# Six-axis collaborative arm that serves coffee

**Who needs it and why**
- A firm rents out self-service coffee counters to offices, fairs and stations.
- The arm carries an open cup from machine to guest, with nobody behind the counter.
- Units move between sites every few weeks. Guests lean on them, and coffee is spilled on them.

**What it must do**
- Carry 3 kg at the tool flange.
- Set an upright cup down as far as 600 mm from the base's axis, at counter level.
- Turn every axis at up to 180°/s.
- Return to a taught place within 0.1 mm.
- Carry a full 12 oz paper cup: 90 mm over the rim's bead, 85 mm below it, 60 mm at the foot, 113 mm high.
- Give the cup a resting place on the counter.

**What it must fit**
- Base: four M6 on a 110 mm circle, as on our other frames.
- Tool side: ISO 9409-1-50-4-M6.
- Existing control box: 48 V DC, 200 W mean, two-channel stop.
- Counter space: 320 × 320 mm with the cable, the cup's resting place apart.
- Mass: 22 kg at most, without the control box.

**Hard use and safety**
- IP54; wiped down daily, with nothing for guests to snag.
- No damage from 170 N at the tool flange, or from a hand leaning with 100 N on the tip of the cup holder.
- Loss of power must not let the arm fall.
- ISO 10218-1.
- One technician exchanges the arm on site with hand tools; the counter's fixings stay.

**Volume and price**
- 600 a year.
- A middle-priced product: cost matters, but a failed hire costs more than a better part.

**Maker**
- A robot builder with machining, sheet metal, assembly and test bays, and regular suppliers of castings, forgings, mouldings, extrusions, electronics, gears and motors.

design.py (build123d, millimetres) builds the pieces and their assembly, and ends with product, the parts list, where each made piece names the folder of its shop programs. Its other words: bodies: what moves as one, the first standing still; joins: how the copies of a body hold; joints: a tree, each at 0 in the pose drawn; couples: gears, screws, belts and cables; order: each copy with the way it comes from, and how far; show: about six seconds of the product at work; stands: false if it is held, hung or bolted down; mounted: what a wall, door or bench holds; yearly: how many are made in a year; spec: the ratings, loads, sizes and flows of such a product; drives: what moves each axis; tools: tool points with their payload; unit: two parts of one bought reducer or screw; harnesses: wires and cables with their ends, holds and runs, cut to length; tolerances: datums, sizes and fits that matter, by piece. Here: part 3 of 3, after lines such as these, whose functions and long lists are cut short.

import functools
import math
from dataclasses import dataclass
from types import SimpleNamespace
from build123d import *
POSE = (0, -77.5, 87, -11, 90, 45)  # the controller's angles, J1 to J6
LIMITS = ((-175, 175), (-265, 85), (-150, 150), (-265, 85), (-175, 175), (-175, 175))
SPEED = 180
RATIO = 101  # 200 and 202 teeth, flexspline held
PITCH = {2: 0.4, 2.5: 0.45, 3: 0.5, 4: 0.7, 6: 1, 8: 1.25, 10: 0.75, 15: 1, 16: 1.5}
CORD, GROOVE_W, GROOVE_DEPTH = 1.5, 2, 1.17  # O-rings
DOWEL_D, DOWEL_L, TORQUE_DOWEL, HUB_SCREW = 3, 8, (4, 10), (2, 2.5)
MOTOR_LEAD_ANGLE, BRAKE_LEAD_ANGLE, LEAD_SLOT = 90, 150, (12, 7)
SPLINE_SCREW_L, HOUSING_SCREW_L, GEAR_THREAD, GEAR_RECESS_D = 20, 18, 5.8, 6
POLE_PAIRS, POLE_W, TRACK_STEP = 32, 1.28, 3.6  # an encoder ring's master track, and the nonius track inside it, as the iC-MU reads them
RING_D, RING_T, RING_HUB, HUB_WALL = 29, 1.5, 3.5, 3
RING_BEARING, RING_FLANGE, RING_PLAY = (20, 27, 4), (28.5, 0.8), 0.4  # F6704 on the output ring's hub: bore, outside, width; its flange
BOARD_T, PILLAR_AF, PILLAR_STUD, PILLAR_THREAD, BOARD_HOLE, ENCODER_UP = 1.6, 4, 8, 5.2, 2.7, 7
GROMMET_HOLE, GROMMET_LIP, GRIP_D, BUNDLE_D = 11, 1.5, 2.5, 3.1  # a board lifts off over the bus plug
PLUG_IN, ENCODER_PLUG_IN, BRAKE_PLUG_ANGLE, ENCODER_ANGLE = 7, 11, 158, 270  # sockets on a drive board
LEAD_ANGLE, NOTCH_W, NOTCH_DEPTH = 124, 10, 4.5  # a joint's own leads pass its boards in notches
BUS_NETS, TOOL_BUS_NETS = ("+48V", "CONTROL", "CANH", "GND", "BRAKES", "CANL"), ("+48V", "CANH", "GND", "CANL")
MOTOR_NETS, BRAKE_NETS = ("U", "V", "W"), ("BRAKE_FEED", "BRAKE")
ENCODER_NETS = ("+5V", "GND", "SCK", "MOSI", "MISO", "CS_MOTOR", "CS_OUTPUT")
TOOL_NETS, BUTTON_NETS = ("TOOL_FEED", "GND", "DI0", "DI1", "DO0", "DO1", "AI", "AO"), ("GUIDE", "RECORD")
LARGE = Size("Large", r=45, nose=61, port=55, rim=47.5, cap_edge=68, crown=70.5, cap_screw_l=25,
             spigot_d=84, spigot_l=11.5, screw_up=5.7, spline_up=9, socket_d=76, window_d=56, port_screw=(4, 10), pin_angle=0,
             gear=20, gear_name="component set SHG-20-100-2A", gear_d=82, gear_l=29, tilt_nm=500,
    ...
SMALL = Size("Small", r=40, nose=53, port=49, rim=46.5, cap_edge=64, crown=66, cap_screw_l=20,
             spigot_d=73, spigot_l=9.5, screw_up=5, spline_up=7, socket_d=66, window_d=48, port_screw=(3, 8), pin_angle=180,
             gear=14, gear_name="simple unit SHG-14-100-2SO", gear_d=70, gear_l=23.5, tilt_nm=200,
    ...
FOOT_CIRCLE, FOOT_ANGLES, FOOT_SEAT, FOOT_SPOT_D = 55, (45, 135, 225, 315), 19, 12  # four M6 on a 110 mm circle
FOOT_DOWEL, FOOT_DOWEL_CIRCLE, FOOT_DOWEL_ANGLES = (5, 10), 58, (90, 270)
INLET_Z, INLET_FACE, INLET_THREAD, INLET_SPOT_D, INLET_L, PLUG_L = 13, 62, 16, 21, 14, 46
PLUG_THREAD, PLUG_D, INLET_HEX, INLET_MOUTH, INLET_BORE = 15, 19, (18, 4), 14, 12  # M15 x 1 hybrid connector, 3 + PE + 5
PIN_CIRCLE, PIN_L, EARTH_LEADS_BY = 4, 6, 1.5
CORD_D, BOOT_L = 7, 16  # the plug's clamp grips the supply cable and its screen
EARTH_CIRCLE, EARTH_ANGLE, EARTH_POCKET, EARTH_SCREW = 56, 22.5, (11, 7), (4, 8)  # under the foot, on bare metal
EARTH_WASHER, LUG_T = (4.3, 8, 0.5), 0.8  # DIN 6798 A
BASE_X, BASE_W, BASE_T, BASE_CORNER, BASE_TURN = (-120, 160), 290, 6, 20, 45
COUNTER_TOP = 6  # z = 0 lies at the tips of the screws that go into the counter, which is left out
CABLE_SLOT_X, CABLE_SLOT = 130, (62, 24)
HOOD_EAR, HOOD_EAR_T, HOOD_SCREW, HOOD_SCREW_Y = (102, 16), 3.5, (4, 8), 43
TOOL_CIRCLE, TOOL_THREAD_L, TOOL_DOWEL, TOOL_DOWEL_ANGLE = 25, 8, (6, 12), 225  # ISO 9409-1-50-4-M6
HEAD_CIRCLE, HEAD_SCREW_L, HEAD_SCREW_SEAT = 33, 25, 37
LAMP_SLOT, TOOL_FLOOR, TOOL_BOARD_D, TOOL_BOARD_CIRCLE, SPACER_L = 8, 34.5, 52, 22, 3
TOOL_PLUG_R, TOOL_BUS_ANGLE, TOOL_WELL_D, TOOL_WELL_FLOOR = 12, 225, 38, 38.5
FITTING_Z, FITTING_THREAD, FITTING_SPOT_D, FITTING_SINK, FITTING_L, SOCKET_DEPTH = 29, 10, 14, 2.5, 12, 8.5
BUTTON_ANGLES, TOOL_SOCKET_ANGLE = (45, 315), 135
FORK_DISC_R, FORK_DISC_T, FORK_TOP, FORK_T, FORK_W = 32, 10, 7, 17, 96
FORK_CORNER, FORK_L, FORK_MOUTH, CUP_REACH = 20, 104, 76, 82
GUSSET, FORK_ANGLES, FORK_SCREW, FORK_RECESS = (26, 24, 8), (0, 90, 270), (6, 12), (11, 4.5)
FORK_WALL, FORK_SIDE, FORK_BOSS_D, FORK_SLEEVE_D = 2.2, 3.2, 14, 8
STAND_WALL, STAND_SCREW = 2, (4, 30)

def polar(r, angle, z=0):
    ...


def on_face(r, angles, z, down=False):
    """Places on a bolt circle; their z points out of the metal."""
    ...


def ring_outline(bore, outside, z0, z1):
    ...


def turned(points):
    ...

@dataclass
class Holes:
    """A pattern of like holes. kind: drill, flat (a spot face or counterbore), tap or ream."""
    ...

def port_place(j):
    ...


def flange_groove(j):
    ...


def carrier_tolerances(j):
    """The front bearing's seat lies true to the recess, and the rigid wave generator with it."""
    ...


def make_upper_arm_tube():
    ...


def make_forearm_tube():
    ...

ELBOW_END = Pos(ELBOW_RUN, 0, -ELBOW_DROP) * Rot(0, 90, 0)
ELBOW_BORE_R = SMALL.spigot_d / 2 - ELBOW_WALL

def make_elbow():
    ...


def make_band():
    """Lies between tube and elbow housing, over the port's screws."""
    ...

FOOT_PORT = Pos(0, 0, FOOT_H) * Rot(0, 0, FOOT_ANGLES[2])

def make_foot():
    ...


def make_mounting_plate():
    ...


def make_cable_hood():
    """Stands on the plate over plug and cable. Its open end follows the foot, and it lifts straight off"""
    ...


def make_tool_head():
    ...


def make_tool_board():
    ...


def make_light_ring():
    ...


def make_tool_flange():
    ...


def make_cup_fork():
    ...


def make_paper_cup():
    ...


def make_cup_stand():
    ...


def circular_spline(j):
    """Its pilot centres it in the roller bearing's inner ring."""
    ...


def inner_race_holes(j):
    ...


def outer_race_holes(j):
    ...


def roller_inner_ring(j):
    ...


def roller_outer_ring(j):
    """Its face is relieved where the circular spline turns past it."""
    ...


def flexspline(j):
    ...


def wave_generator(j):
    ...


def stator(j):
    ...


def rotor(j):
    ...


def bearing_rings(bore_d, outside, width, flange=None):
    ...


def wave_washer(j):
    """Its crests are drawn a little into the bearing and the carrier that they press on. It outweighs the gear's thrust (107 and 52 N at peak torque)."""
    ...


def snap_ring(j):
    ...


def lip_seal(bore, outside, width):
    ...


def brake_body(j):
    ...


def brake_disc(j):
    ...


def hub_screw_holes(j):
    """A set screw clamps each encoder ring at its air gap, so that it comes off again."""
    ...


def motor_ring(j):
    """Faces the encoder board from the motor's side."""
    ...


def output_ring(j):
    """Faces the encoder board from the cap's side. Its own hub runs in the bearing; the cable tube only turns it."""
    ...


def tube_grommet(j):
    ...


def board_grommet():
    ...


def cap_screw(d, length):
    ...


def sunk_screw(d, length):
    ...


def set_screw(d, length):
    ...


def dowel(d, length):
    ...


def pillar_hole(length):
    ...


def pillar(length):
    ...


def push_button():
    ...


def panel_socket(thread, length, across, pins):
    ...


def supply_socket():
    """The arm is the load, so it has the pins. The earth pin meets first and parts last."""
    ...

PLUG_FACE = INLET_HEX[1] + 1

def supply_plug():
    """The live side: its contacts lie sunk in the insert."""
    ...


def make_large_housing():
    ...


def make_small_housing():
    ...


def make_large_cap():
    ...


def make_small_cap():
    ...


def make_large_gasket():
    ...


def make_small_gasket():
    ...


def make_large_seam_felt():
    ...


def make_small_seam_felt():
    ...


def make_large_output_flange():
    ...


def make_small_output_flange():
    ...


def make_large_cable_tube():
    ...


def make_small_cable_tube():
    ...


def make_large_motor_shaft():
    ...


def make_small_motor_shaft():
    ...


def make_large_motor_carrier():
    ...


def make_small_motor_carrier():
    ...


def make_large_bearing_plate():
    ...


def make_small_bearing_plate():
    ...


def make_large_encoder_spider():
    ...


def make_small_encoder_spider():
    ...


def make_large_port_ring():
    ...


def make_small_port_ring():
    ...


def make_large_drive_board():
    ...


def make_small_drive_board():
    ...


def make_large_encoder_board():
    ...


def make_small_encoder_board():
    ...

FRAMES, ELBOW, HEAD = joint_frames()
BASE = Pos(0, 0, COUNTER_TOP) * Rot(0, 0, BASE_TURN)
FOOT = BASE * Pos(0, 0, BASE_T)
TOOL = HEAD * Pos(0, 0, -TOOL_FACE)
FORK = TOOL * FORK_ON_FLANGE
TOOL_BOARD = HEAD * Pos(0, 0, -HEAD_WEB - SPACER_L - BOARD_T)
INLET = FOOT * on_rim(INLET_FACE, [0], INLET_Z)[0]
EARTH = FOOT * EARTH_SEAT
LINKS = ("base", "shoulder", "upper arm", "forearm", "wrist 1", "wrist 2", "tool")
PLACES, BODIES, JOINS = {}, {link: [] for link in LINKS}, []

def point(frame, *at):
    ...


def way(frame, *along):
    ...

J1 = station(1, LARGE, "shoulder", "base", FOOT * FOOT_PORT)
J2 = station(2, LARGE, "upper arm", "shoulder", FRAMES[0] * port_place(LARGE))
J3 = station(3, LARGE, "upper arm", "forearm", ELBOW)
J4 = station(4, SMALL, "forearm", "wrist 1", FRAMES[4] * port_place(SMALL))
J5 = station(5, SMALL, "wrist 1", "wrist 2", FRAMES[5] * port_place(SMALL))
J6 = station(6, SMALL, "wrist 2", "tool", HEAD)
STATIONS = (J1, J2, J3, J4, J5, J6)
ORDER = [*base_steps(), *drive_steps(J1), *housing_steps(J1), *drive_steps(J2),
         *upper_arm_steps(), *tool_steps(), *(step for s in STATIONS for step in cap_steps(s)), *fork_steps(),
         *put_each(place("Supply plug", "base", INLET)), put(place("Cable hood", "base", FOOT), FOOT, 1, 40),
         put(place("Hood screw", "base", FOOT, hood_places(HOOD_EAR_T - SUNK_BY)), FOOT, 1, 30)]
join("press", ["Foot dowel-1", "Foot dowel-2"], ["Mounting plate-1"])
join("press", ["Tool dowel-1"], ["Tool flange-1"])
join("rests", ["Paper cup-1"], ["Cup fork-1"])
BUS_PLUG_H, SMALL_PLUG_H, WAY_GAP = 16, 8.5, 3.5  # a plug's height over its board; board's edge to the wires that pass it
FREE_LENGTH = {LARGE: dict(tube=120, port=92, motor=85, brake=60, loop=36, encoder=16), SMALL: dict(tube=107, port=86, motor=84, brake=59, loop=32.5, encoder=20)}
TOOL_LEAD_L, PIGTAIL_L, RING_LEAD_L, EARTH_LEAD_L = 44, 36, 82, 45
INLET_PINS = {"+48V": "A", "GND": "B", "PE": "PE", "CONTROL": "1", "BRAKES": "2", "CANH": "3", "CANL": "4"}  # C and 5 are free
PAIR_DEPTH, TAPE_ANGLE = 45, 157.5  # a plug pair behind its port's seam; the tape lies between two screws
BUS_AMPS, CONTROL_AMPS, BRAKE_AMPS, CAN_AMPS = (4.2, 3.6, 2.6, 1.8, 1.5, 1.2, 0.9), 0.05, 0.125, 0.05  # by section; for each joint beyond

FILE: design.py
BUS_WIRES = {"+48V": (20, "red"), "GND": (20, "black"), "CANH": (26, "yellow"), "CANL": (26, "green"), "CONTROL": (26, "orange"), "BRAKES": (26, "blue")}
ENCODER_COLOURS = ("red", "black", "yellow", "green", "blue", "white", "grey")
TOOL_COLOURS = ("red", "blue", "white", "brown", "green", "yellow", "grey", "pink")


def spot_on(frame, r, angle, z):
    return point(frame, *polar(r, angle, z))


def over(s, r, angle, height):
    """A point over a joint's drive board."""
    return spot_on(s.frame, r, angle, s.j.z_board + BOARD_T + height)


def socket_on(board, ref, **more):
    return {"board": board[0], "ref": ref, **more}


def through_tube(s):
    """Split grommets close round the bus once it is threaded, at both ends of the cable tube."""
    axis = way(s.frame, 0, 0, 1)
    return {name: {"by": grommet[0], "at": point(s.frame, 0, 0, z), "along": axis, "after": grommet[0]}
            for name, grommet, z in (("board", s.board_grommet, s.j.z_board + BOARD_T / 2), ("flange", s.tube_grommet, s.j.z_flange))}


def tube_run(s):
    """From a drive board's inner socket down the cable tube.

    The wires are finely stranded for torsion, and lie loose and slack side by side with the joint in the middle of its range.
    """
    return ["tube", FREE_LENGTH[s.j]["loop"], over(s, s.j.tube_plug_r / 2, 180, BUS_PLUG_H + 2.5), "board", FREE_LENGTH[s.j]["tube"], "flange"]


def port_points(s):
    """From a housing's port past the boards' edge, where the plug passes too, to the outer socket."""
    j, gap = s.j, s.j.board_r + WAY_GAP
    return [point(s.frame, j.port - 15, 0, 6), point(s.frame, gap, 0, j.z_encoder - 8), over(s, gap, 0, 8), over(s, j.board_r - 2, 0, BUS_PLUG_H + 2.5)]


def port_end(s, after):
    return socket_on(s.board, "J1", keyed="natural housing", after=after)


def inline_end(body, frame, side, mates):
    """One half of a plug pair that hangs behind a port."""
    return {"by": "Nano-Fit 2x3", "body": body, "at": point(frame, 0, 0, -PAIR_DEPTH), "out": way(frame, 0, 0, side), "row": way(frame, 1, 0, 0), "mates": mates}


def wires(ends, nets, sizes, amps):
    return [[net, *(f"{end}.{pin}" for end in ends), size, load] for pin, (net, size, load) in enumerate(zip(nets, sizes, amps), 1)]


def bus(name, section, after, ends, holds, runs, far_nets=BUS_NETS):
    """What doesn't turn with a joint is twisted."""
    (near, far), beyond = ends, len(BUS_AMPS) - section
    amps = {"+48V": BUS_AMPS[section - 1], "CONTROL": beyond * CONTROL_AMPS, "BRAKES": beyond * BRAKE_AMPS}
    amps["GND"] = sum(amps.values())
    return {"name": name, "after": after, "ends": ends, "holds": holds, "runs": [*runs[:-1], {"via": runs[-1], "cover": "twisted"}],
            "wires": [[net, f"{near}.{BUS_NETS.index(net) + 1}", f"{far}.{pin}", "AWG{} PTFE flex {}".format(*BUS_WIRES[net]), round(amps.get(net, CAN_AMPS), 2)]
                      for pin, net in enumerate(far_nets, 1)]}


def drive_bus(section, s, far_end, far_run, **more):
    """A drive's own length of the bus. On the bench its crimped wires go up the open tube, and are then latched into their housing."""
    ends = {"tube": socket_on(s.board, "J2", fitted_in_place=True, keyed="black housing"), "far": far_end}
    return bus(f"Bus {section}", section, s.board_screws[0], ends, through_tube(s), [tube_run(s), ["flange", *far_run, "far"]], **more)


def tube_to_port(section, a, b, after):
    return drive_bus(section, a, port_end(b, after), [FREE_LENGTH[b.j]["port"], *port_points(b)])


def taped(copy, frame, bore_r, angle, z):
    return {"by": "tape", "on": copy, "at": spot_on(frame, bore_r - BUNDLE_D / 2 - 0.2, angle, z), "along": way(frame, 0, 0, 1)}


def in_ring(copy, s, angle):
    """Taped on the bench, while the housing is still empty."""
    return taped(copy, s.frame * port_place(s.j), s.j.ring_bore_r, angle, s.j.screw_up)

def joint_leads(s):
    j, f, notch, after = s.j, s.frame, s.j.board_r - NOTCH_DEPTH / 2, s.board_screws[0]
    motor = {"stator": {"on": s.stator[0], "by": "lead", "at": spot_on(f, j.lead_circle - 0.5, MOTOR_LEAD_ANGLE, j.z_leads), "out": way(f, 0, 0, 1),
                        "row": way(f, 1, 0, 0), "pitch": 1.6}, "drive": socket_on(s.board, "J3")}
    brake = {"coil": {"on": s.brake[0], "by": "lead", "at": spot_on(f, j.brake_circle, BRAKE_LEAD_ANGLE, j.z_brake + j.brake_l), "out": way(f, 0, 0, 1),
                      "row": way(f, *polar(1, BRAKE_LEAD_ANGLE + 90)), "pitch": 1.2}, "drive": socket_on(s.board, "J4")}
    heads = {"heads": socket_on(s.encoder, "J1"), "drive": socket_on(s.board, "J5", after=after)}
    gauge, (motor_way, brake_way) = "AWG20" if j is LARGE else "AWG24", (LEAD_ANGLE + side * math.degrees(NOTCH_W / 4 / notch) for side in (-1, 1))
    return [{"name": f"{s.name} motor", "after": after, "ends": motor,
             "runs": [["stator", FREE_LENGTH[j]["motor"], spot_on(f, j.lead_circle + 1, MOTOR_LEAD_ANGLE, j.z_brake + 3), spot_on(f, notch, motor_way, j.z_encoder - 2),
                       over(s, notch, motor_way, 8), over(s, notch - 2, (motor_way + MOTOR_LEAD_ANGLE) / 2, BUS_PLUG_H + 2.5), "drive"]],
             "wires": wires(motor, MOTOR_NETS, [f"{gauge} PTFE {colour}" for colour in ("red", "white", "black")], [j.motor_amps] * 3)},
            {"name": f"{s.name} brake", "after": after, "ends": brake,
             "runs": [["coil", FREE_LENGTH[j]["brake"], spot_on(f, notch, brake_way, j.z_encoder - 1), over(s, notch, brake_way, 6),
                       over(s, notch - 2, (brake_way + BRAKE_PLUG_ANGLE) / 2, SMALL_PLUG_H + 5), "drive"]],
             "wires": wires(brake, BRAKE_NETS, ("AWG26 PTFE red", "AWG26 PTFE blue"), (BRAKE_AMPS,) * 2)},
            {"name": f"{s.name} encoders", "after": s.encoder[0], "ends": heads,
             "runs": [["heads", FREE_LENGTH[j]["encoder"], over(s, notch, ENCODER_ANGLE, -3), "drive"]],
             "wires": wires(heads, ENCODER_NETS, [f"AWG30 PTFE {colour}" for colour in ENCODER_COLOURS], (0.12, 0.12) + (0.01,) * 5)}]


def tool_lead(name, copy, ref, angle, nets, colours, amps):
    ends = {"fitting": {"on": copy, "by": "lead", "at": spot_on(HEAD, SMALL.r - FITTING_SINK - FITTING_L, angle, -FITTING_Z), "out": way(HEAD, *polar(-1, angle)),
                        "row": way(HEAD, *polar(1, angle + 90)), "pitch": 1}, "board": socket_on(["Tool board-1"], ref, keyed="by the colour of its first wire")}
    return {"name": name, "after": "Light ring-1", "ends": ends, "runs": [["fitting", TOOL_LEAD_L, spot_on(HEAD, TOOL_PLUG_R + 2, angle + 45, -FITTING_Z - 1), "board"]],
            "wires": wires(ends, nets, [f"AWG26 PTFE {colour}" for colour in colours], amps)}


def harnesses():
    inlet = {"on": "Supply socket-1", "by": "lead", "at": point(INLET, 0, 0, -INLET_L), "out": way(INLET, 0, 0, -1), "row": way(INLET, 0, 1, 0), "pitch": 1.6}
    foot = FOOT * FOOT_PORT
    in_foot = bus("Foot lead", 1, "Supply socket-1", {"inlet": inlet, "drive": {**inline_end("base", foot, -1, "Bus 1.far"), "fitted_in_place": True}}, {},
                  [["inlet", 110, "drive"]])
    earth = {"name": "Earth lead", "after": "Earth washer-1", "ends": {
        "inlet": {**inlet, "at": point(INLET, PIN_CIRCLE, 0, -INLET_L)},
        "lug": {"on": "Earth screw-1", "by": "ring M4", "at": point(EARTH, 0, 0, EARTH_WASHER[2]), "out": way(EARTH, -1, 0, 0), "row": way(EARTH, 0, 0, 1)}},
        "runs": [["inlet", EARTH_LEAD_L, "lug"]], "wires": [["PE", "inlet.1", "lug.1", "1.0 mm2 green-yellow"]]}
    cores = [(net, f"{BUS_WIRES[net][1]} {1 if amps > 1 else 0.34} mm2", amps) for net, *_, amps in in_foot["wires"]] + [("PE", "green-yellow 1 mm2", 0)]
    supply = {"name": "Supply cable", "after": "Supply plug-1", "ends": {
        "arm": {"on": "Supply socket-1", "drawn": "Supply plug-1", "by": "M15 9", "at": point(INLET, 0, 0, PLUG_L - BOOT_L), "out": way(INLET, 0, 0, 1)},
        "box": {"by": "open", "at": point(BASE, CABLE_SLOT_X + 6, 0, 3), "out": way(BASE, -0.5, 0, 0.87)}},
        "holds": {"boot": {"by": "Supply plug-1", "at": point(INLET, 0, 0, PLUG_L - 4), "along": way(INLET, 0, 0, 1)}},
        "runs": [["arm", BOOT_L - 4, "boot", 38, "box"]],
        "cables": [{"kind": "3x1.0 + 4x0.34 screened cable", "d": CORD_D, "from": "arm", "to": "box",  # the thin cores are two twisted pairs
                    "cores": [[net, INLET_PINS[net], INLET_PINS[net], size, amps] for net, size, amps in cores]}]}
    return [
        supply, in_foot, earth,
        drive_bus(1, J1, {**inline_end("base", foot, 1, "Foot lead.drive"), "after": "@J1 drive"}, [PIGTAIL_L]),
        tube_to_port(2, J2, J1, J2.port.screws[-1]),
        bus("Bus 3", 3, "Large port ring-2", {"shoulder": port_end(J2, J2.housing_screws[0]), "elbow": port_end(J3, "Band-1")},
            {"low": in_ring("Large port ring-1", J2, -TAPE_ANGLE), "high": in_ring("Large port ring-2", J3, TAPE_ANGLE)},
            [["shoulder", RING_LEAD_L, *port_points(J2)[:0:-1], "low", 162, "high", RING_LEAD_L, *port_points(J3)[1:], "elbow"]]),
        drive_bus(4, J3, {**inline_end("forearm", ELBOW, 1, "Forearm lead.drive"), "after": "@J3 drive"}, [PIGTAIL_L]),
        bus("Forearm lead", 4, "Elbow-1", {"drive": inline_end("forearm", ELBOW, -1, "Bus 4.far"), "port": port_end(J4, J4.housing_screws[0])},
            {"bend": taped("Elbow-1", ELBOW * ELBOW_END, ELBOW_BORE_R, 0, 0), "ring": in_ring("Small port ring-1", J4, TAPE_ANGLE)},
            [["drive", 120, "bend", 130, "ring", RING_LEAD_L, *port_points(J4)[1:], "port"]]),
        tube_to_port(5, J4, J5, J4.port.screws[-1]),
        tube_to_port(6, J5, J6, J5.port.screws[-1]),
        drive_bus(7, J6, socket_on(["Tool board-1"], "J1", after="Light ring-1"),
                  [42, point(TOOL_BOARD, 0, 0, -8), spot_on(TOOL_BOARD, TOOL_PLUG_R / 2, TOOL_BUS_ANGLE, -BUS_PLUG_H - 3)], far_nets=TOOL_BUS_NETS),
        *(lead for s in STATIONS for lead in joint_leads(s)),
        tool_lead("Tool socket", "Tool socket-1", "J2", TOOL_SOCKET_ANGLE, TOOL_NETS, TOOL_COLOURS, (1.5, 1.5, 0.01, 0.01, 0.3, 0.3, 0.01, 0.01)),
        *(tool_lead(f"Button {k}", f"Button-{k}", f"J{k + 2}", angle, (net, "GND"), (TOOL_COLOURS[k + 1], "black"), (0.01, 0.01))
          for k, (net, angle) in enumerate(zip(BUTTON_NETS, BUTTON_ANGLES), 1))]


HARNESSES = harnesses()

# ================================================================ list of pieces
def threads(*patterns):
    return [{"male": False, "d": h.d, "pitch": PITCH[h.d], "from": point(p, 0, 0, 0), "to": point(p, 0, 0, -h.depth)} for h in patterns for p in h.places]


def stud(d, length, z=0):
    return [{"male": True, "d": d, "pitch": PITCH[d], "from": [0, 0, z], "to": [0, 0, z - length]}]


def o_ring_sizes(j):
    return {"port O-ring": (flange_groove(j)[0] - 2 * GROOVE_DEPTH, CORD), "gear O-ring": j.brim_ring, "spline O-ring": j.spline_ring}


def o_ring(j, piece):
    bore, cord = o_ring_sizes(j)[piece]
    with BuildPart() as part:
        Torus((bore + cord) / 2, cord / 2)
    return part.part


WHITE, WHITE_PLASTIC, ANODISED = "#ecebe6 paint", "#ecebe6 plastic", "anodised aluminium"
CAST, BAR = "aluminium A356", "aluminium 6061-T6"
PIECES = {}


def made(name, material, finish):
    PIECES[name] = {"folder": name.lower().replace(" ", "_"), "material": material, "finish": finish}


def bought(name, what, **more):
    PIECES[name] = {"bought": what, **more}


def list_joint_pieces(j):
    n, g = j.name, j.grams
    made(f"{n} housing", CAST, WHITE)
    made(f"{n} cap", "ABS", WHITE_PLASTIC)
    made(f"{n} gasket", "silicone", "#e8541e rubber")
    made(f"{n} seam felt", "felt", "grey felt")
    made(f"{n} output flange", "aluminium 7075-T6", "aluminium")
    made(f"{n} cable tube", "aluminium 7075-T6", "aluminium")
    made(f"{n} motor shaft", "alloy steel 42CrMo4", "steel")
    for piece in ("motor carrier", "bearing plate", "encoder spider", "port ring"):
        made(f"{n} {piece}", BAR, "aluminium")
    for piece in ("drive board", "encoder board"):
        made(f"{n} {piece}", "FR4", "FR4")
    reducer = (f"strain wave reducer, hat type, size {j.gear}, ratio 100, gear as {j.gear_name} (brim {j.gear_d} mm, {len(j.gear_angles)} holes on {2 * j.gear_circle:g}), "
               f"rigid cam bored {j.cam_bore} mm; to order in a sealed {j.gear_d} mm h5 crossed roller bearing with tapped rings, {j.tilt_nm} N m static tilting moment, "
               "with sealant between its own parts and the circular spline true within 0.01")
    for piece, key in (("circular spline", "spline"), ("roller bearing inner ring", "inner"), ("roller bearing outer ring", "outer"),
                       ("flexspline", "flex"), ("wave generator", "cam")):
        bought(f"{n} {piece}", reducer, material="steel", finish="steel", grams=g[key])
    PIECES[f"{n} roller bearing inner ring"]["threads"] = threads(inner_race_holes(j))
    PIECES[f"{n} roller bearing outer ring"]["threads"] = threads(outer_race_holes(j))
    motor = f"frameless brushless motor {j.stator_d} x {j.stack}, 48 V, {j.motor_amps} A, {j.motor_nm} N m, 3100 rpm"
    bought(f"{n} stator", motor, material="steel", finish="copper", grams=g["stator"])
    bought(f"{n} rotor", motor, material="steel", finish="blackened steel", grams=g["rotor"])
    brake = f"spring-applied disc brake {j.brake_d} x {j.brake_l}, {j.brake_nm} N m, 48 V, 6 W to open and 1.5 W to stay open"
    bought(f"{n} brake", brake, material="steel", finish="zinc steel", grams=g["brake"])
    bought(f"{n} brake disc", brake, material="steel", finish="blackened steel", grams=g["disc"])
    hubs = (f"{j.tail_d} mm bore", f"{j.tube_top_d} mm bore, with a {RING_BEARING[0]} mm g5 journal true to the tracks within 0.01")
    for piece, hub, hole in zip(("motor", "output"), hubs, hub_screw_holes(j)):
        bought(f"{n} {piece} encoder ring", f"magnetic nonius ring {RING_D} mm, {POLE_PAIRS} and {POLE_PAIRS - 1} pole pairs, on a set-screw hub of {hub}",
               material="steel", finish="dark grey paint", grams=10 if piece == "motor" else 12, threads=threads(hole))
    for ring in ("inner", "outer"):
        bought(f"{n} ball bearing {ring} ring", f"BEARING {j.bearing[0]}")
    spring = dict(material="spring steel", finish="blackened steel", flexible=True)
    bought(f"{n} wave washer", "wave spring washer for a {} mm bearing, {} thick, {} high when free, {} N as fitted".format(j.bearing_d, *j.wave), **spring)
    bought(f"{n} snap ring", f"snap ring SW {j.journal_d}, a circlip without lugs", **spring)
    rubber = dict(material="rubber NBR", finish="black rubber")
    for piece, size in (("shaft seal", j.shaft_seal), ("tip seal", j.tip_seal)):
        bought(f"{n} {piece}", "rotary lip seal G {}x{}x{} NBR".format(*size), grams=2, **rubber)
    for piece, (bore, cord) in o_ring_sizes(j).items():
        bought(f"{n} {piece}", f"ORING {math.floor(bore)}x{cord}")
    bought(f"{n} tube grommet", f"split push-in cable grommet for a {j.tube_bore} mm bore", **rubber)
    for piece, length in (("pillar", round(j.z_encoder - j.z_brake)), ("board pillar", j.board_pillar)):
        bought(f"{n} {piece}", f"hexagon standoff M2.5 x {length}, male and female", material="brass", finish="brass", threads=stud(2.5, PILLAR_STUD) + threads(pillar_hole(length)))


CAP_SCREWS = {
    "Spline screw": (3, SPLINE_SCREW_L), "Housing screw": (3, HOUSING_SCREW_L), "Carrier screw": (3, 12), "Plate screw": (2.5, 10), "Board screw": (2.5, 5),
    "Large brake screw": (2.5, LARGE.brake_screw_l), "Small brake screw": (2.5, SMALL.brake_screw_l),
    "Large cap screw": (2.5, LARGE.cap_screw_l), "Small cap screw": (2.5, SMALL.cap_screw_l),
    "Foot bolt": (6, FOOT_SEAT + BASE_T), "Counter bolt": (6, BASE_T + COUNTER_TOP), "Earth screw": EARTH_SCREW,
    "Tool board screw": (2.5, 10), "Flange screw": (3, HEAD_SCREW_L), "Fork screw": FORK_SCREW}
SUNK_SCREWS = {"Large port screw": LARGE.port_screw, "Small port screw": SMALL.port_screw, "Stand screw": STAND_SCREW, "Hood screw": HOOD_SCREW}
DOWELS = {"Dowel": (DOWEL_D, DOWEL_L), "Torque dowel": TORQUE_DOWEL, "Foot dowel": FOOT_DOWEL, "Tool dowel": TOOL_DOWEL}

list_joint_pieces(LARGE)
list_joint_pieces(SMALL)
made("Mounting plate", "mild steel S235", "black paint")
made("Foot", CAST, WHITE)
made("Elbow", CAST, WHITE)
made("Upper arm tube", BAR, WHITE)
made("Forearm tube", BAR, WHITE)
made("Band", "silicone", "#868b90 rubber")
made("Tool head", BAR, ANODISED)
made("Tool flange", BAR, ANODISED)
made("Light ring", "silicone", "#b4d2ff rubber")
made("Tool board", "FR4", "FR4")
made("Cup fork", "copolyester", WHITE_PLASTIC)
made("Cup stand", "PP", WHITE_PLASTIC)
made("Cable hood", "ABS", WHITE_PLASTIC)
for screw_name, screw_size in CAP_SCREWS.items():
    bought(screw_name, "ISO4762 M{}x{}".format(*screw_size), finish="stainless steel" if screw_name.endswith(("cap screw", "Fork screw")) else "blackened steel")
for screw_name, screw_size in SUNK_SCREWS.items():
    bought(screw_name, "ISO10642 M{}x{}".format(*screw_size))
for pin_name, pin_size in DOWELS.items():
    bought(pin_name, "ISO2338 {}x{}".format(*pin_size))
bought("Hub screw", "ISO4026 M{}x{}".format(*HUB_SCREW))
for ring_name in ("inner", "outer"):
    bought(f"Encoder bearing {ring_name} ring", "flanged thin ball bearing F6704ZZ, {} x {} x {}".format(*RING_BEARING), material="steel", finish="steel", grams=3)
bought("Earth washer", f"serrated lock washer DIN 6798 A {EARTH_WASHER[0]}", material="stainless steel", finish="stainless steel")
bought("Spacer", f"round spacer 4.5 x 2.7 x {SPACER_L}", material="brass", finish="brass")
bought("Fork sleeve", f"knurled compression limiter {FORK_SLEEVE_D} x 6.4 x {FORK_DISC_T - FORK_RECESS[1]}", material="stainless steel", finish="stainless steel")
bought("Board grommet", f"split cable grommet for a {GROMMET_HOLE} mm hole", material="rubber NBR", finish="black rubber")
bought("Button", "sealed metal push button M10, 24 V 0.1 A", material="stainless steel", finish="chrome", grams=6, threads=stud(FITTING_THREAD, FITTING_L))
bought("Tool socket", "M8 panel socket, 8 pins, 30 V 1.5 A", material="brass", finish="nickel", grams=6, threads=stud(FITTING_THREAD, FITTING_L))
CONNECTOR = "3 + PE + 5, 63 V, 14 A power and 3.6 A signal contacts, screened, IP67"
bought("Supply socket", f"M15 hybrid panel socket with male pins and leads, {CONNECTOR}", material="brass", finish="nickel", grams=24,
       threads=stud(INLET_THREAD, INLET_L) + stud(PLUG_THREAD, INLET_MOUTH - INLET_HEX[1], INLET_MOUTH))
bought("Supply plug", f"M15 hybrid plug with female contacts, a sheathed metal shell and a cable clamp, {CONNECTOR}", material="zinc", finish="black plastic", grams=30,
       threads=threads(Holes("coupling", on_face(0, [0], PLUG_FACE, True), PLUG_THREAD, INLET_MOUTH - PLUG_FACE, "tap")))
bought("Paper cup", "paper cup 12 oz", material="card", finish="#f1efe4 paint", grams=10, prop=True)

if __name__ == "__main__":
    def copies(name, shape):
        return [at * shape for at in PLACES[name]]

    def standard(name):
        shape = cap_screw(*CAP_SCREWS[name]) if name in CAP_SCREWS else sunk_screw(*SUNK_SCREWS[name]) if name in SUNK_SCREWS else dowel(*DOWELS[name])
        return copies(name, shape)

    assembly = Compound(children=[
        *copies("Mounting plate", make_mounting_plate()),  # Mounting plate
        *copies("Foot", make_foot()),  # Foot
        *copies("Upper arm tube", make_upper_arm_tube()),  # Upper arm tube
        *copies("Band", make_band()),  # Band
        *copies("Elbow", make_elbow()),  # Elbow
        *copies("Forearm tube", make_forearm_tube()),  # Forearm tube
        *copies("Tool head", make_tool_head()),  # Tool head
        *copies("Light ring", make_light_ring()),  # Light ring
        *copies("Tool board", make_tool_board()),  # Tool board
        *copies("Tool flange", make_tool_flange()),  # Tool flange
        *copies("Cup fork", make_cup_fork()),  # Cup fork
        *copies("Paper cup", make_paper_cup()),  # Paper cup
        *copies("Cup stand", make_cup_stand()),  # Cup stand
        *copies("Cable hood", make_cable_hood()),  # Cable hood
        *copies("Large housing", make_large_housing()),  # Large housing
        *copies("Large cap", make_large_cap()),  # Large cap
        *copies("Large gasket", make_large_gasket()),  # Large gasket
        *copies("Large seam felt", make_large_seam_felt()),  # Large seam felt
        *copies("Large output flange", make_large_output_flange()),  # Large output flange
        *copies("Large cable tube", make_large_cable_tube()),  # Large cable tube
        *copies("Large motor shaft", make_large_motor_shaft()),  # Large motor shaft
        *copies("Large motor carrier", make_large_motor_carrier()),  # Large motor carrier
        *copies("Large bearing plate", make_large_bearing_plate()),  # Large bearing plate
        *copies("Large encoder spider", make_large_encoder_spider()),  # Large encoder spider
        *copies("Large port ring", make_large_port_ring()),  # Large port ring
        *copies("Large drive board", make_large_drive_board()),  # Large drive board
        *copies("Large encoder board", make_large_encoder_board()),  # Large encoder board
        *copies("Large circular spline", circular_spline(LARGE)),  # Large circular spline
        *copies("Large roller bearing inner ring", roller_inner_ring(LARGE)),  # Large roller bearing inner ring
        *copies("Large roller bearing outer ring", roller_outer_ring(LARGE)),  # Large roller bearing outer ring
        *copies("Large flexspline", flexspline(LARGE)),  # Large flexspline
        *copies("Large wave generator", wave_generator(LARGE)),  # Large wave generator
        *copies("Large stator", stator(LARGE)),  # Large stator
        *copies("Large rotor", rotor(LARGE)),  # Large rotor
        *copies("Large brake", brake_body(LARGE)),  # Large brake
        *copies("Large brake disc", brake_disc(LARGE)),  # Large brake disc
        *copies("Large motor encoder ring", motor_ring(LARGE)),  # Large motor encoder ring
        *copies("Large output encoder ring", output_ring(LARGE)),  # Large output encoder ring
        *copies("Large ball bearing inner ring", bearing_rings(*LARGE.bearing[1:])[0]),  # Large ball bearing inner ring
        *copies("Large ball bearing outer ring", bearing_rings(*LARGE.bearing[1:])[1]),  # Large ball bearing outer ring
        *copies("Large wave washer", wave_washer(LARGE)),  # Large wave washer
        *copies("Large snap ring", snap_ring(LARGE)),  # Large snap ring
        *copies("Large shaft seal", lip_seal(*LARGE.shaft_seal)),  # Large shaft seal
        *copies("Large tip seal", lip_seal(*LARGE.tip_seal)),  # Large tip seal
        *copies("Large port O-ring", o_ring(LARGE, "port O-ring")),  # Large port O-ring
        *copies("Large gear O-ring", o_ring(LARGE, "gear O-ring")),  # Large gear O-ring
        *copies("Large spline O-ring", o_ring(LARGE, "spline O-ring")),  # Large spline O-ring
        *copies("Large tube grommet", tube_grommet(LARGE)),  # Large tube grommet
        *copies("Large pillar", pillar(LARGE.z_encoder - LARGE.z_brake)),  # Large pillar
        *copies("Large board pillar", pillar(LARGE.board_pillar)),  # Large board pillar
        *copies("Small housing", make_small_housing()),  # Small housing
        *copies("Small cap", make_small_cap()),  # Small cap
        *copies("Small gasket", make_small_gasket()),  # Small gasket
        *copies("Small seam felt", make_small_seam_felt()),  # Small seam felt
        *copies("Small output flange", make_small_output_flange()),  # Small output flange
        *copies("Small cable tube", make_small_cable_tube()),  # Small cable tube
        *copies("Small motor shaft", make_small_motor_shaft()),  # Small motor shaft
        *copies("Small motor carrier", make_small_motor_carrier()),  # Small motor carrier
        *copies("Small bearing plate", make_small_bearing_plate()),  # Small bearing plate
        *copies("Small encoder spider", make_small_encoder_spider()),  # Small encoder spider
        *copies("Small port ring", make_small_port_ring()),  # Small port ring
        *copies("Small drive board", make_small_drive_board()),  # Small drive board
        *copies("Small encoder board", make_small_encoder_board()),  # Small encoder board
        *copies("Small circular spline", circular_spline(SMALL)),  # Small circular spline
        *copies("Small roller bearing inner ring", roller_inner_ring(SMALL)),  # Small roller bearing inner ring
        *copies("Small roller bearing outer ring", roller_outer_ring(SMALL)),  # Small roller bearing outer ring
        *copies("Small flexspline", flexspline(SMALL)),  # Small flexspline
        *copies("Small wave generator", wave_generator(SMALL)),  # Small wave generator
        *copies("Small stator", stator(SMALL)),  # Small stator
        *copies("Small rotor", rotor(SMALL)),  # Small rotor
        *copies("Small brake", brake_body(SMALL)),  # Small brake
        *copies("Small brake disc", brake_disc(SMALL)),  # Small brake disc
        *copies("Small motor encoder ring", motor_ring(SMALL)),  # Small motor encoder ring
        *copies("Small output encoder ring", output_ring(SMALL)),  # Small output encoder ring
        *copies("Small ball bearing inner ring", bearing_rings(*SMALL.bearing[1:])[0]),  # Small ball bearing inner ring
        *copies("Small ball bearing outer ring", bearing_rings(*SMALL.bearing[1:])[1]),  # Small ball bearing outer ring
        *copies("Small wave washer", wave_washer(SMALL)),  # Small wave washer
        *copies("Small snap ring", snap_ring(SMALL)),  # Small snap ring
        *copies("Small shaft seal", lip_seal(*SMALL.shaft_seal)),  # Small shaft seal
        *copies("Small tip seal", lip_seal(*SMALL.tip_seal)),  # Small tip seal
        *copies("Small port O-ring", o_ring(SMALL, "port O-ring")),  # Small port O-ring
        *copies("Small gear O-ring", o_ring(SMALL, "gear O-ring")),  # Small gear O-ring
        *copies("Small spline O-ring", o_ring(SMALL, "spline O-ring")),  # Small spline O-ring
        *copies("Small tube grommet", tube_grommet(SMALL)),  # Small tube grommet
        *copies("Small pillar", pillar(SMALL.z_encoder - SMALL.z_brake)),  # Small pillar
        *copies("Small board pillar", pillar(SMALL.board_pillar)),  # Small board pillar
        *copies("Encoder bearing inner ring", bearing_rings(*RING_BEARING, RING_FLANGE)[0]),  # Encoder bearing inner ring
        *copies("Encoder bearing outer ring", bearing_rings(*RING_BEARING, RING_FLANGE)[1]),  # Encoder bearing outer ring
        *copies("Spacer", turned(ring_outline(BOARD_HOLE, 4.5, 0, SPACER_L))),  # Spacer
        *copies("Fork sleeve", turned(ring_outline(6.4, FORK_SLEEVE_D, 0, FORK_DISC_T - FORK_RECESS[1]))),  # Fork sleeve
        *copies("Board grommet", board_grommet()),  # Board grommet
        *copies("Button", push_button()),  # Button
        *copies("Tool socket", panel_socket(FITTING_THREAD, FITTING_L, 11, 8)),  # Tool socket
        *copies("Supply socket", supply_socket()),  # Supply socket
        *copies("Supply plug", supply_plug()),  # Supply plug
        *copies("Earth washer", turned(ring_outline(*EARTH_WASHER[:2], 0, EARTH_WASHER[2]))),  # Earth washer
        *copies("Hub screw", set_screw(*HUB_SCREW)),  # Hub screw
        *standard("Spline screw"),  # Spline screw
        *standard("Housing screw"),  # Housing screw
        *standard("Carrier screw"),  # Carrier screw
        *standard("Plate screw"),  # Plate screw
        *standard("Board screw"),  # Board screw
        *standard("Large brake screw"),  # Large brake screw
        *standard("Small brake screw"),  # Small brake screw
        *standard("Large cap screw"),  # Large cap screw
        *standard("Small cap screw"),  # Small cap screw
        *standard("Foot bolt"),  # Foot bolt
        *standard("Earth screw"),  # Earth screw
        *standard("Counter bolt"),  # Counter bolt
        *standard("Tool board screw"),  # Tool board screw
        *standard("Flange screw"),  # Flange screw
        *standard("Fork screw"),  # Fork screw
        *standard("Large port screw"),  # Large port screw
        *standard("Small port screw"),  # Small port screw
        *standard("Stand screw"),  # Stand screw
        *standard("Hood screw"),  # Hood screw
        *standard("Dowel"),  # Dowel
        *standard("Torque dowel"),  # Torque dowel
        *standard("Foot dowel"),  # Foot dowel
        *standard("Tool dowel"),  # Tool dowel
    ])


# ================================================================ motion
def sense(s):
    """+1 where the controller counts a joint's angle about the direction of its cap."""
    return 1 if s.j is LARGE else -1


def hinge(name, on, moves, s, z, **more):
    return {"name": name, "type": "hinge", "on": on, "moves": moves, "at": point(s.frame, 0, 0, z), "axis": way(s.frame, 0, 0, sense(s)), **more}


COUNTER_SCREWS = [f"{name}-{k + 1}" for name in ("Counter bolt", "Stand screw") for k in range(len(PLACES[name]))]
product = {
    "name": "Coffee-serving collaborative arm, six axes, 3 kg",
    "yearly": 600,
    "pieces": PIECES,
    "bodies": BODIES,
    "joins": JOINS,
    "tolerances": {f"{j.name} motor carrier": carrier_tolerances(j) for j in (LARGE, SMALL)},
    "joints": [*(hinge(s.name, LINKS[k], LINKS[k + 1], s, s.j.z_race + 8, range=[limit - POSE[k] for limit in LIMITS[k]]) for k, s in enumerate(STATIONS)),
               *(hinge(s.spin, s.own, s.spin, s, s.j.z_stack) for s in STATIONS)],
    "couples": [{"follows": s.spin, "drive": s.name, "ratio": RATIO if LINKS.index(s.out) > LINKS.index(s.own) else -RATIO,
                 "between": s.cam + s.spline, "unit": True} for s in STATIONS],
    # rated: the motor's torque x 101 x 0.75 (wrist 0.63), within the gears' 64 and 14 N m on average
    # peak: the current limit, set to what the gears bear at every start; the brakes hold 101 and 30 N m; a collision may reach 191 and 70
    "drives": [{"joint": s.name, "by": s.stator + s.rotor, "rated": s.j.rated, "peak": s.j.peak, "speed": SPEED, "brake": True} for s in STATIONS],
    "tools": [{"on": "Tool flange-1", "at": point(TOOL, 0, 0, 0), "payload_kg": 3}],
    "harnesses": HARNESSES,
    "order": ORDER,
    "show": [
        {"move": {"J1": 7.7, "J2": -8.8, "J3": 7.1, "J4": 3.2, "J5": 0, "J6": 0}, "seconds": 1},
        {"move": {"J1": 16.5, "J2": 10.5, "J3": -10.2, "J4": 1.2, "J5": -60, "J6": 0}, "seconds": 1.5},
        {"move": {"J1": 16.5, "J2": 19.9, "J3": 5.9, "J4": -24.3, "J5": -60, "J6": 0}, "seconds": 1},
        {"light": True, "seconds": 0.5},
        {"move": {"J1": 16.5, "J2": 10.5, "J3": -10.2, "J4": 1.2, "J5": -60, "J6": 0}, "seconds": 0.8},
        {"move": {"J1": 160, "J2": -10, "J3": -20, "J4": 31.5, "J5": 0, "J6": 0}, "seconds": 1.8},
        {"move": {"J1": -20, "J2": -10, "J3": 5, "J4": 6.5, "J5": -20, "J6": 8}, "seconds": 1.8},
        {"move": {"J1": 0, "J2": 0, "J3": 0, "J4": 0, "J5": 0, "J6": 0}, "seconds": 0.8},
    ],
    "stands": False,
    "mounted": ["Mounting plate-1", "Cup stand-1", *COUNTER_SCREWS],  # the counter holds these
    # 15 kg for the arm; 4 kg estimated for plate, hood, fork, cup and stand
    "spec": {"grams": 19000, "volts": 48, "watts": 200, "ip": 54, "mates": [["Tool flange-1", "PCD 50"], ["Foot-1", "PCD 110"]],
             # the payload with a 140 N push on it, and a hand that leans on the tip of a tine
             "loads": [{"on": "Tool flange-1", "newtons": 170}, {"on": "Cup fork-1", "newtons": 100, "at": point(FORK, FORK_L - 3, (FORK_W + FORK_MOUTH) / 4, -FORK_TOP)}]},
}
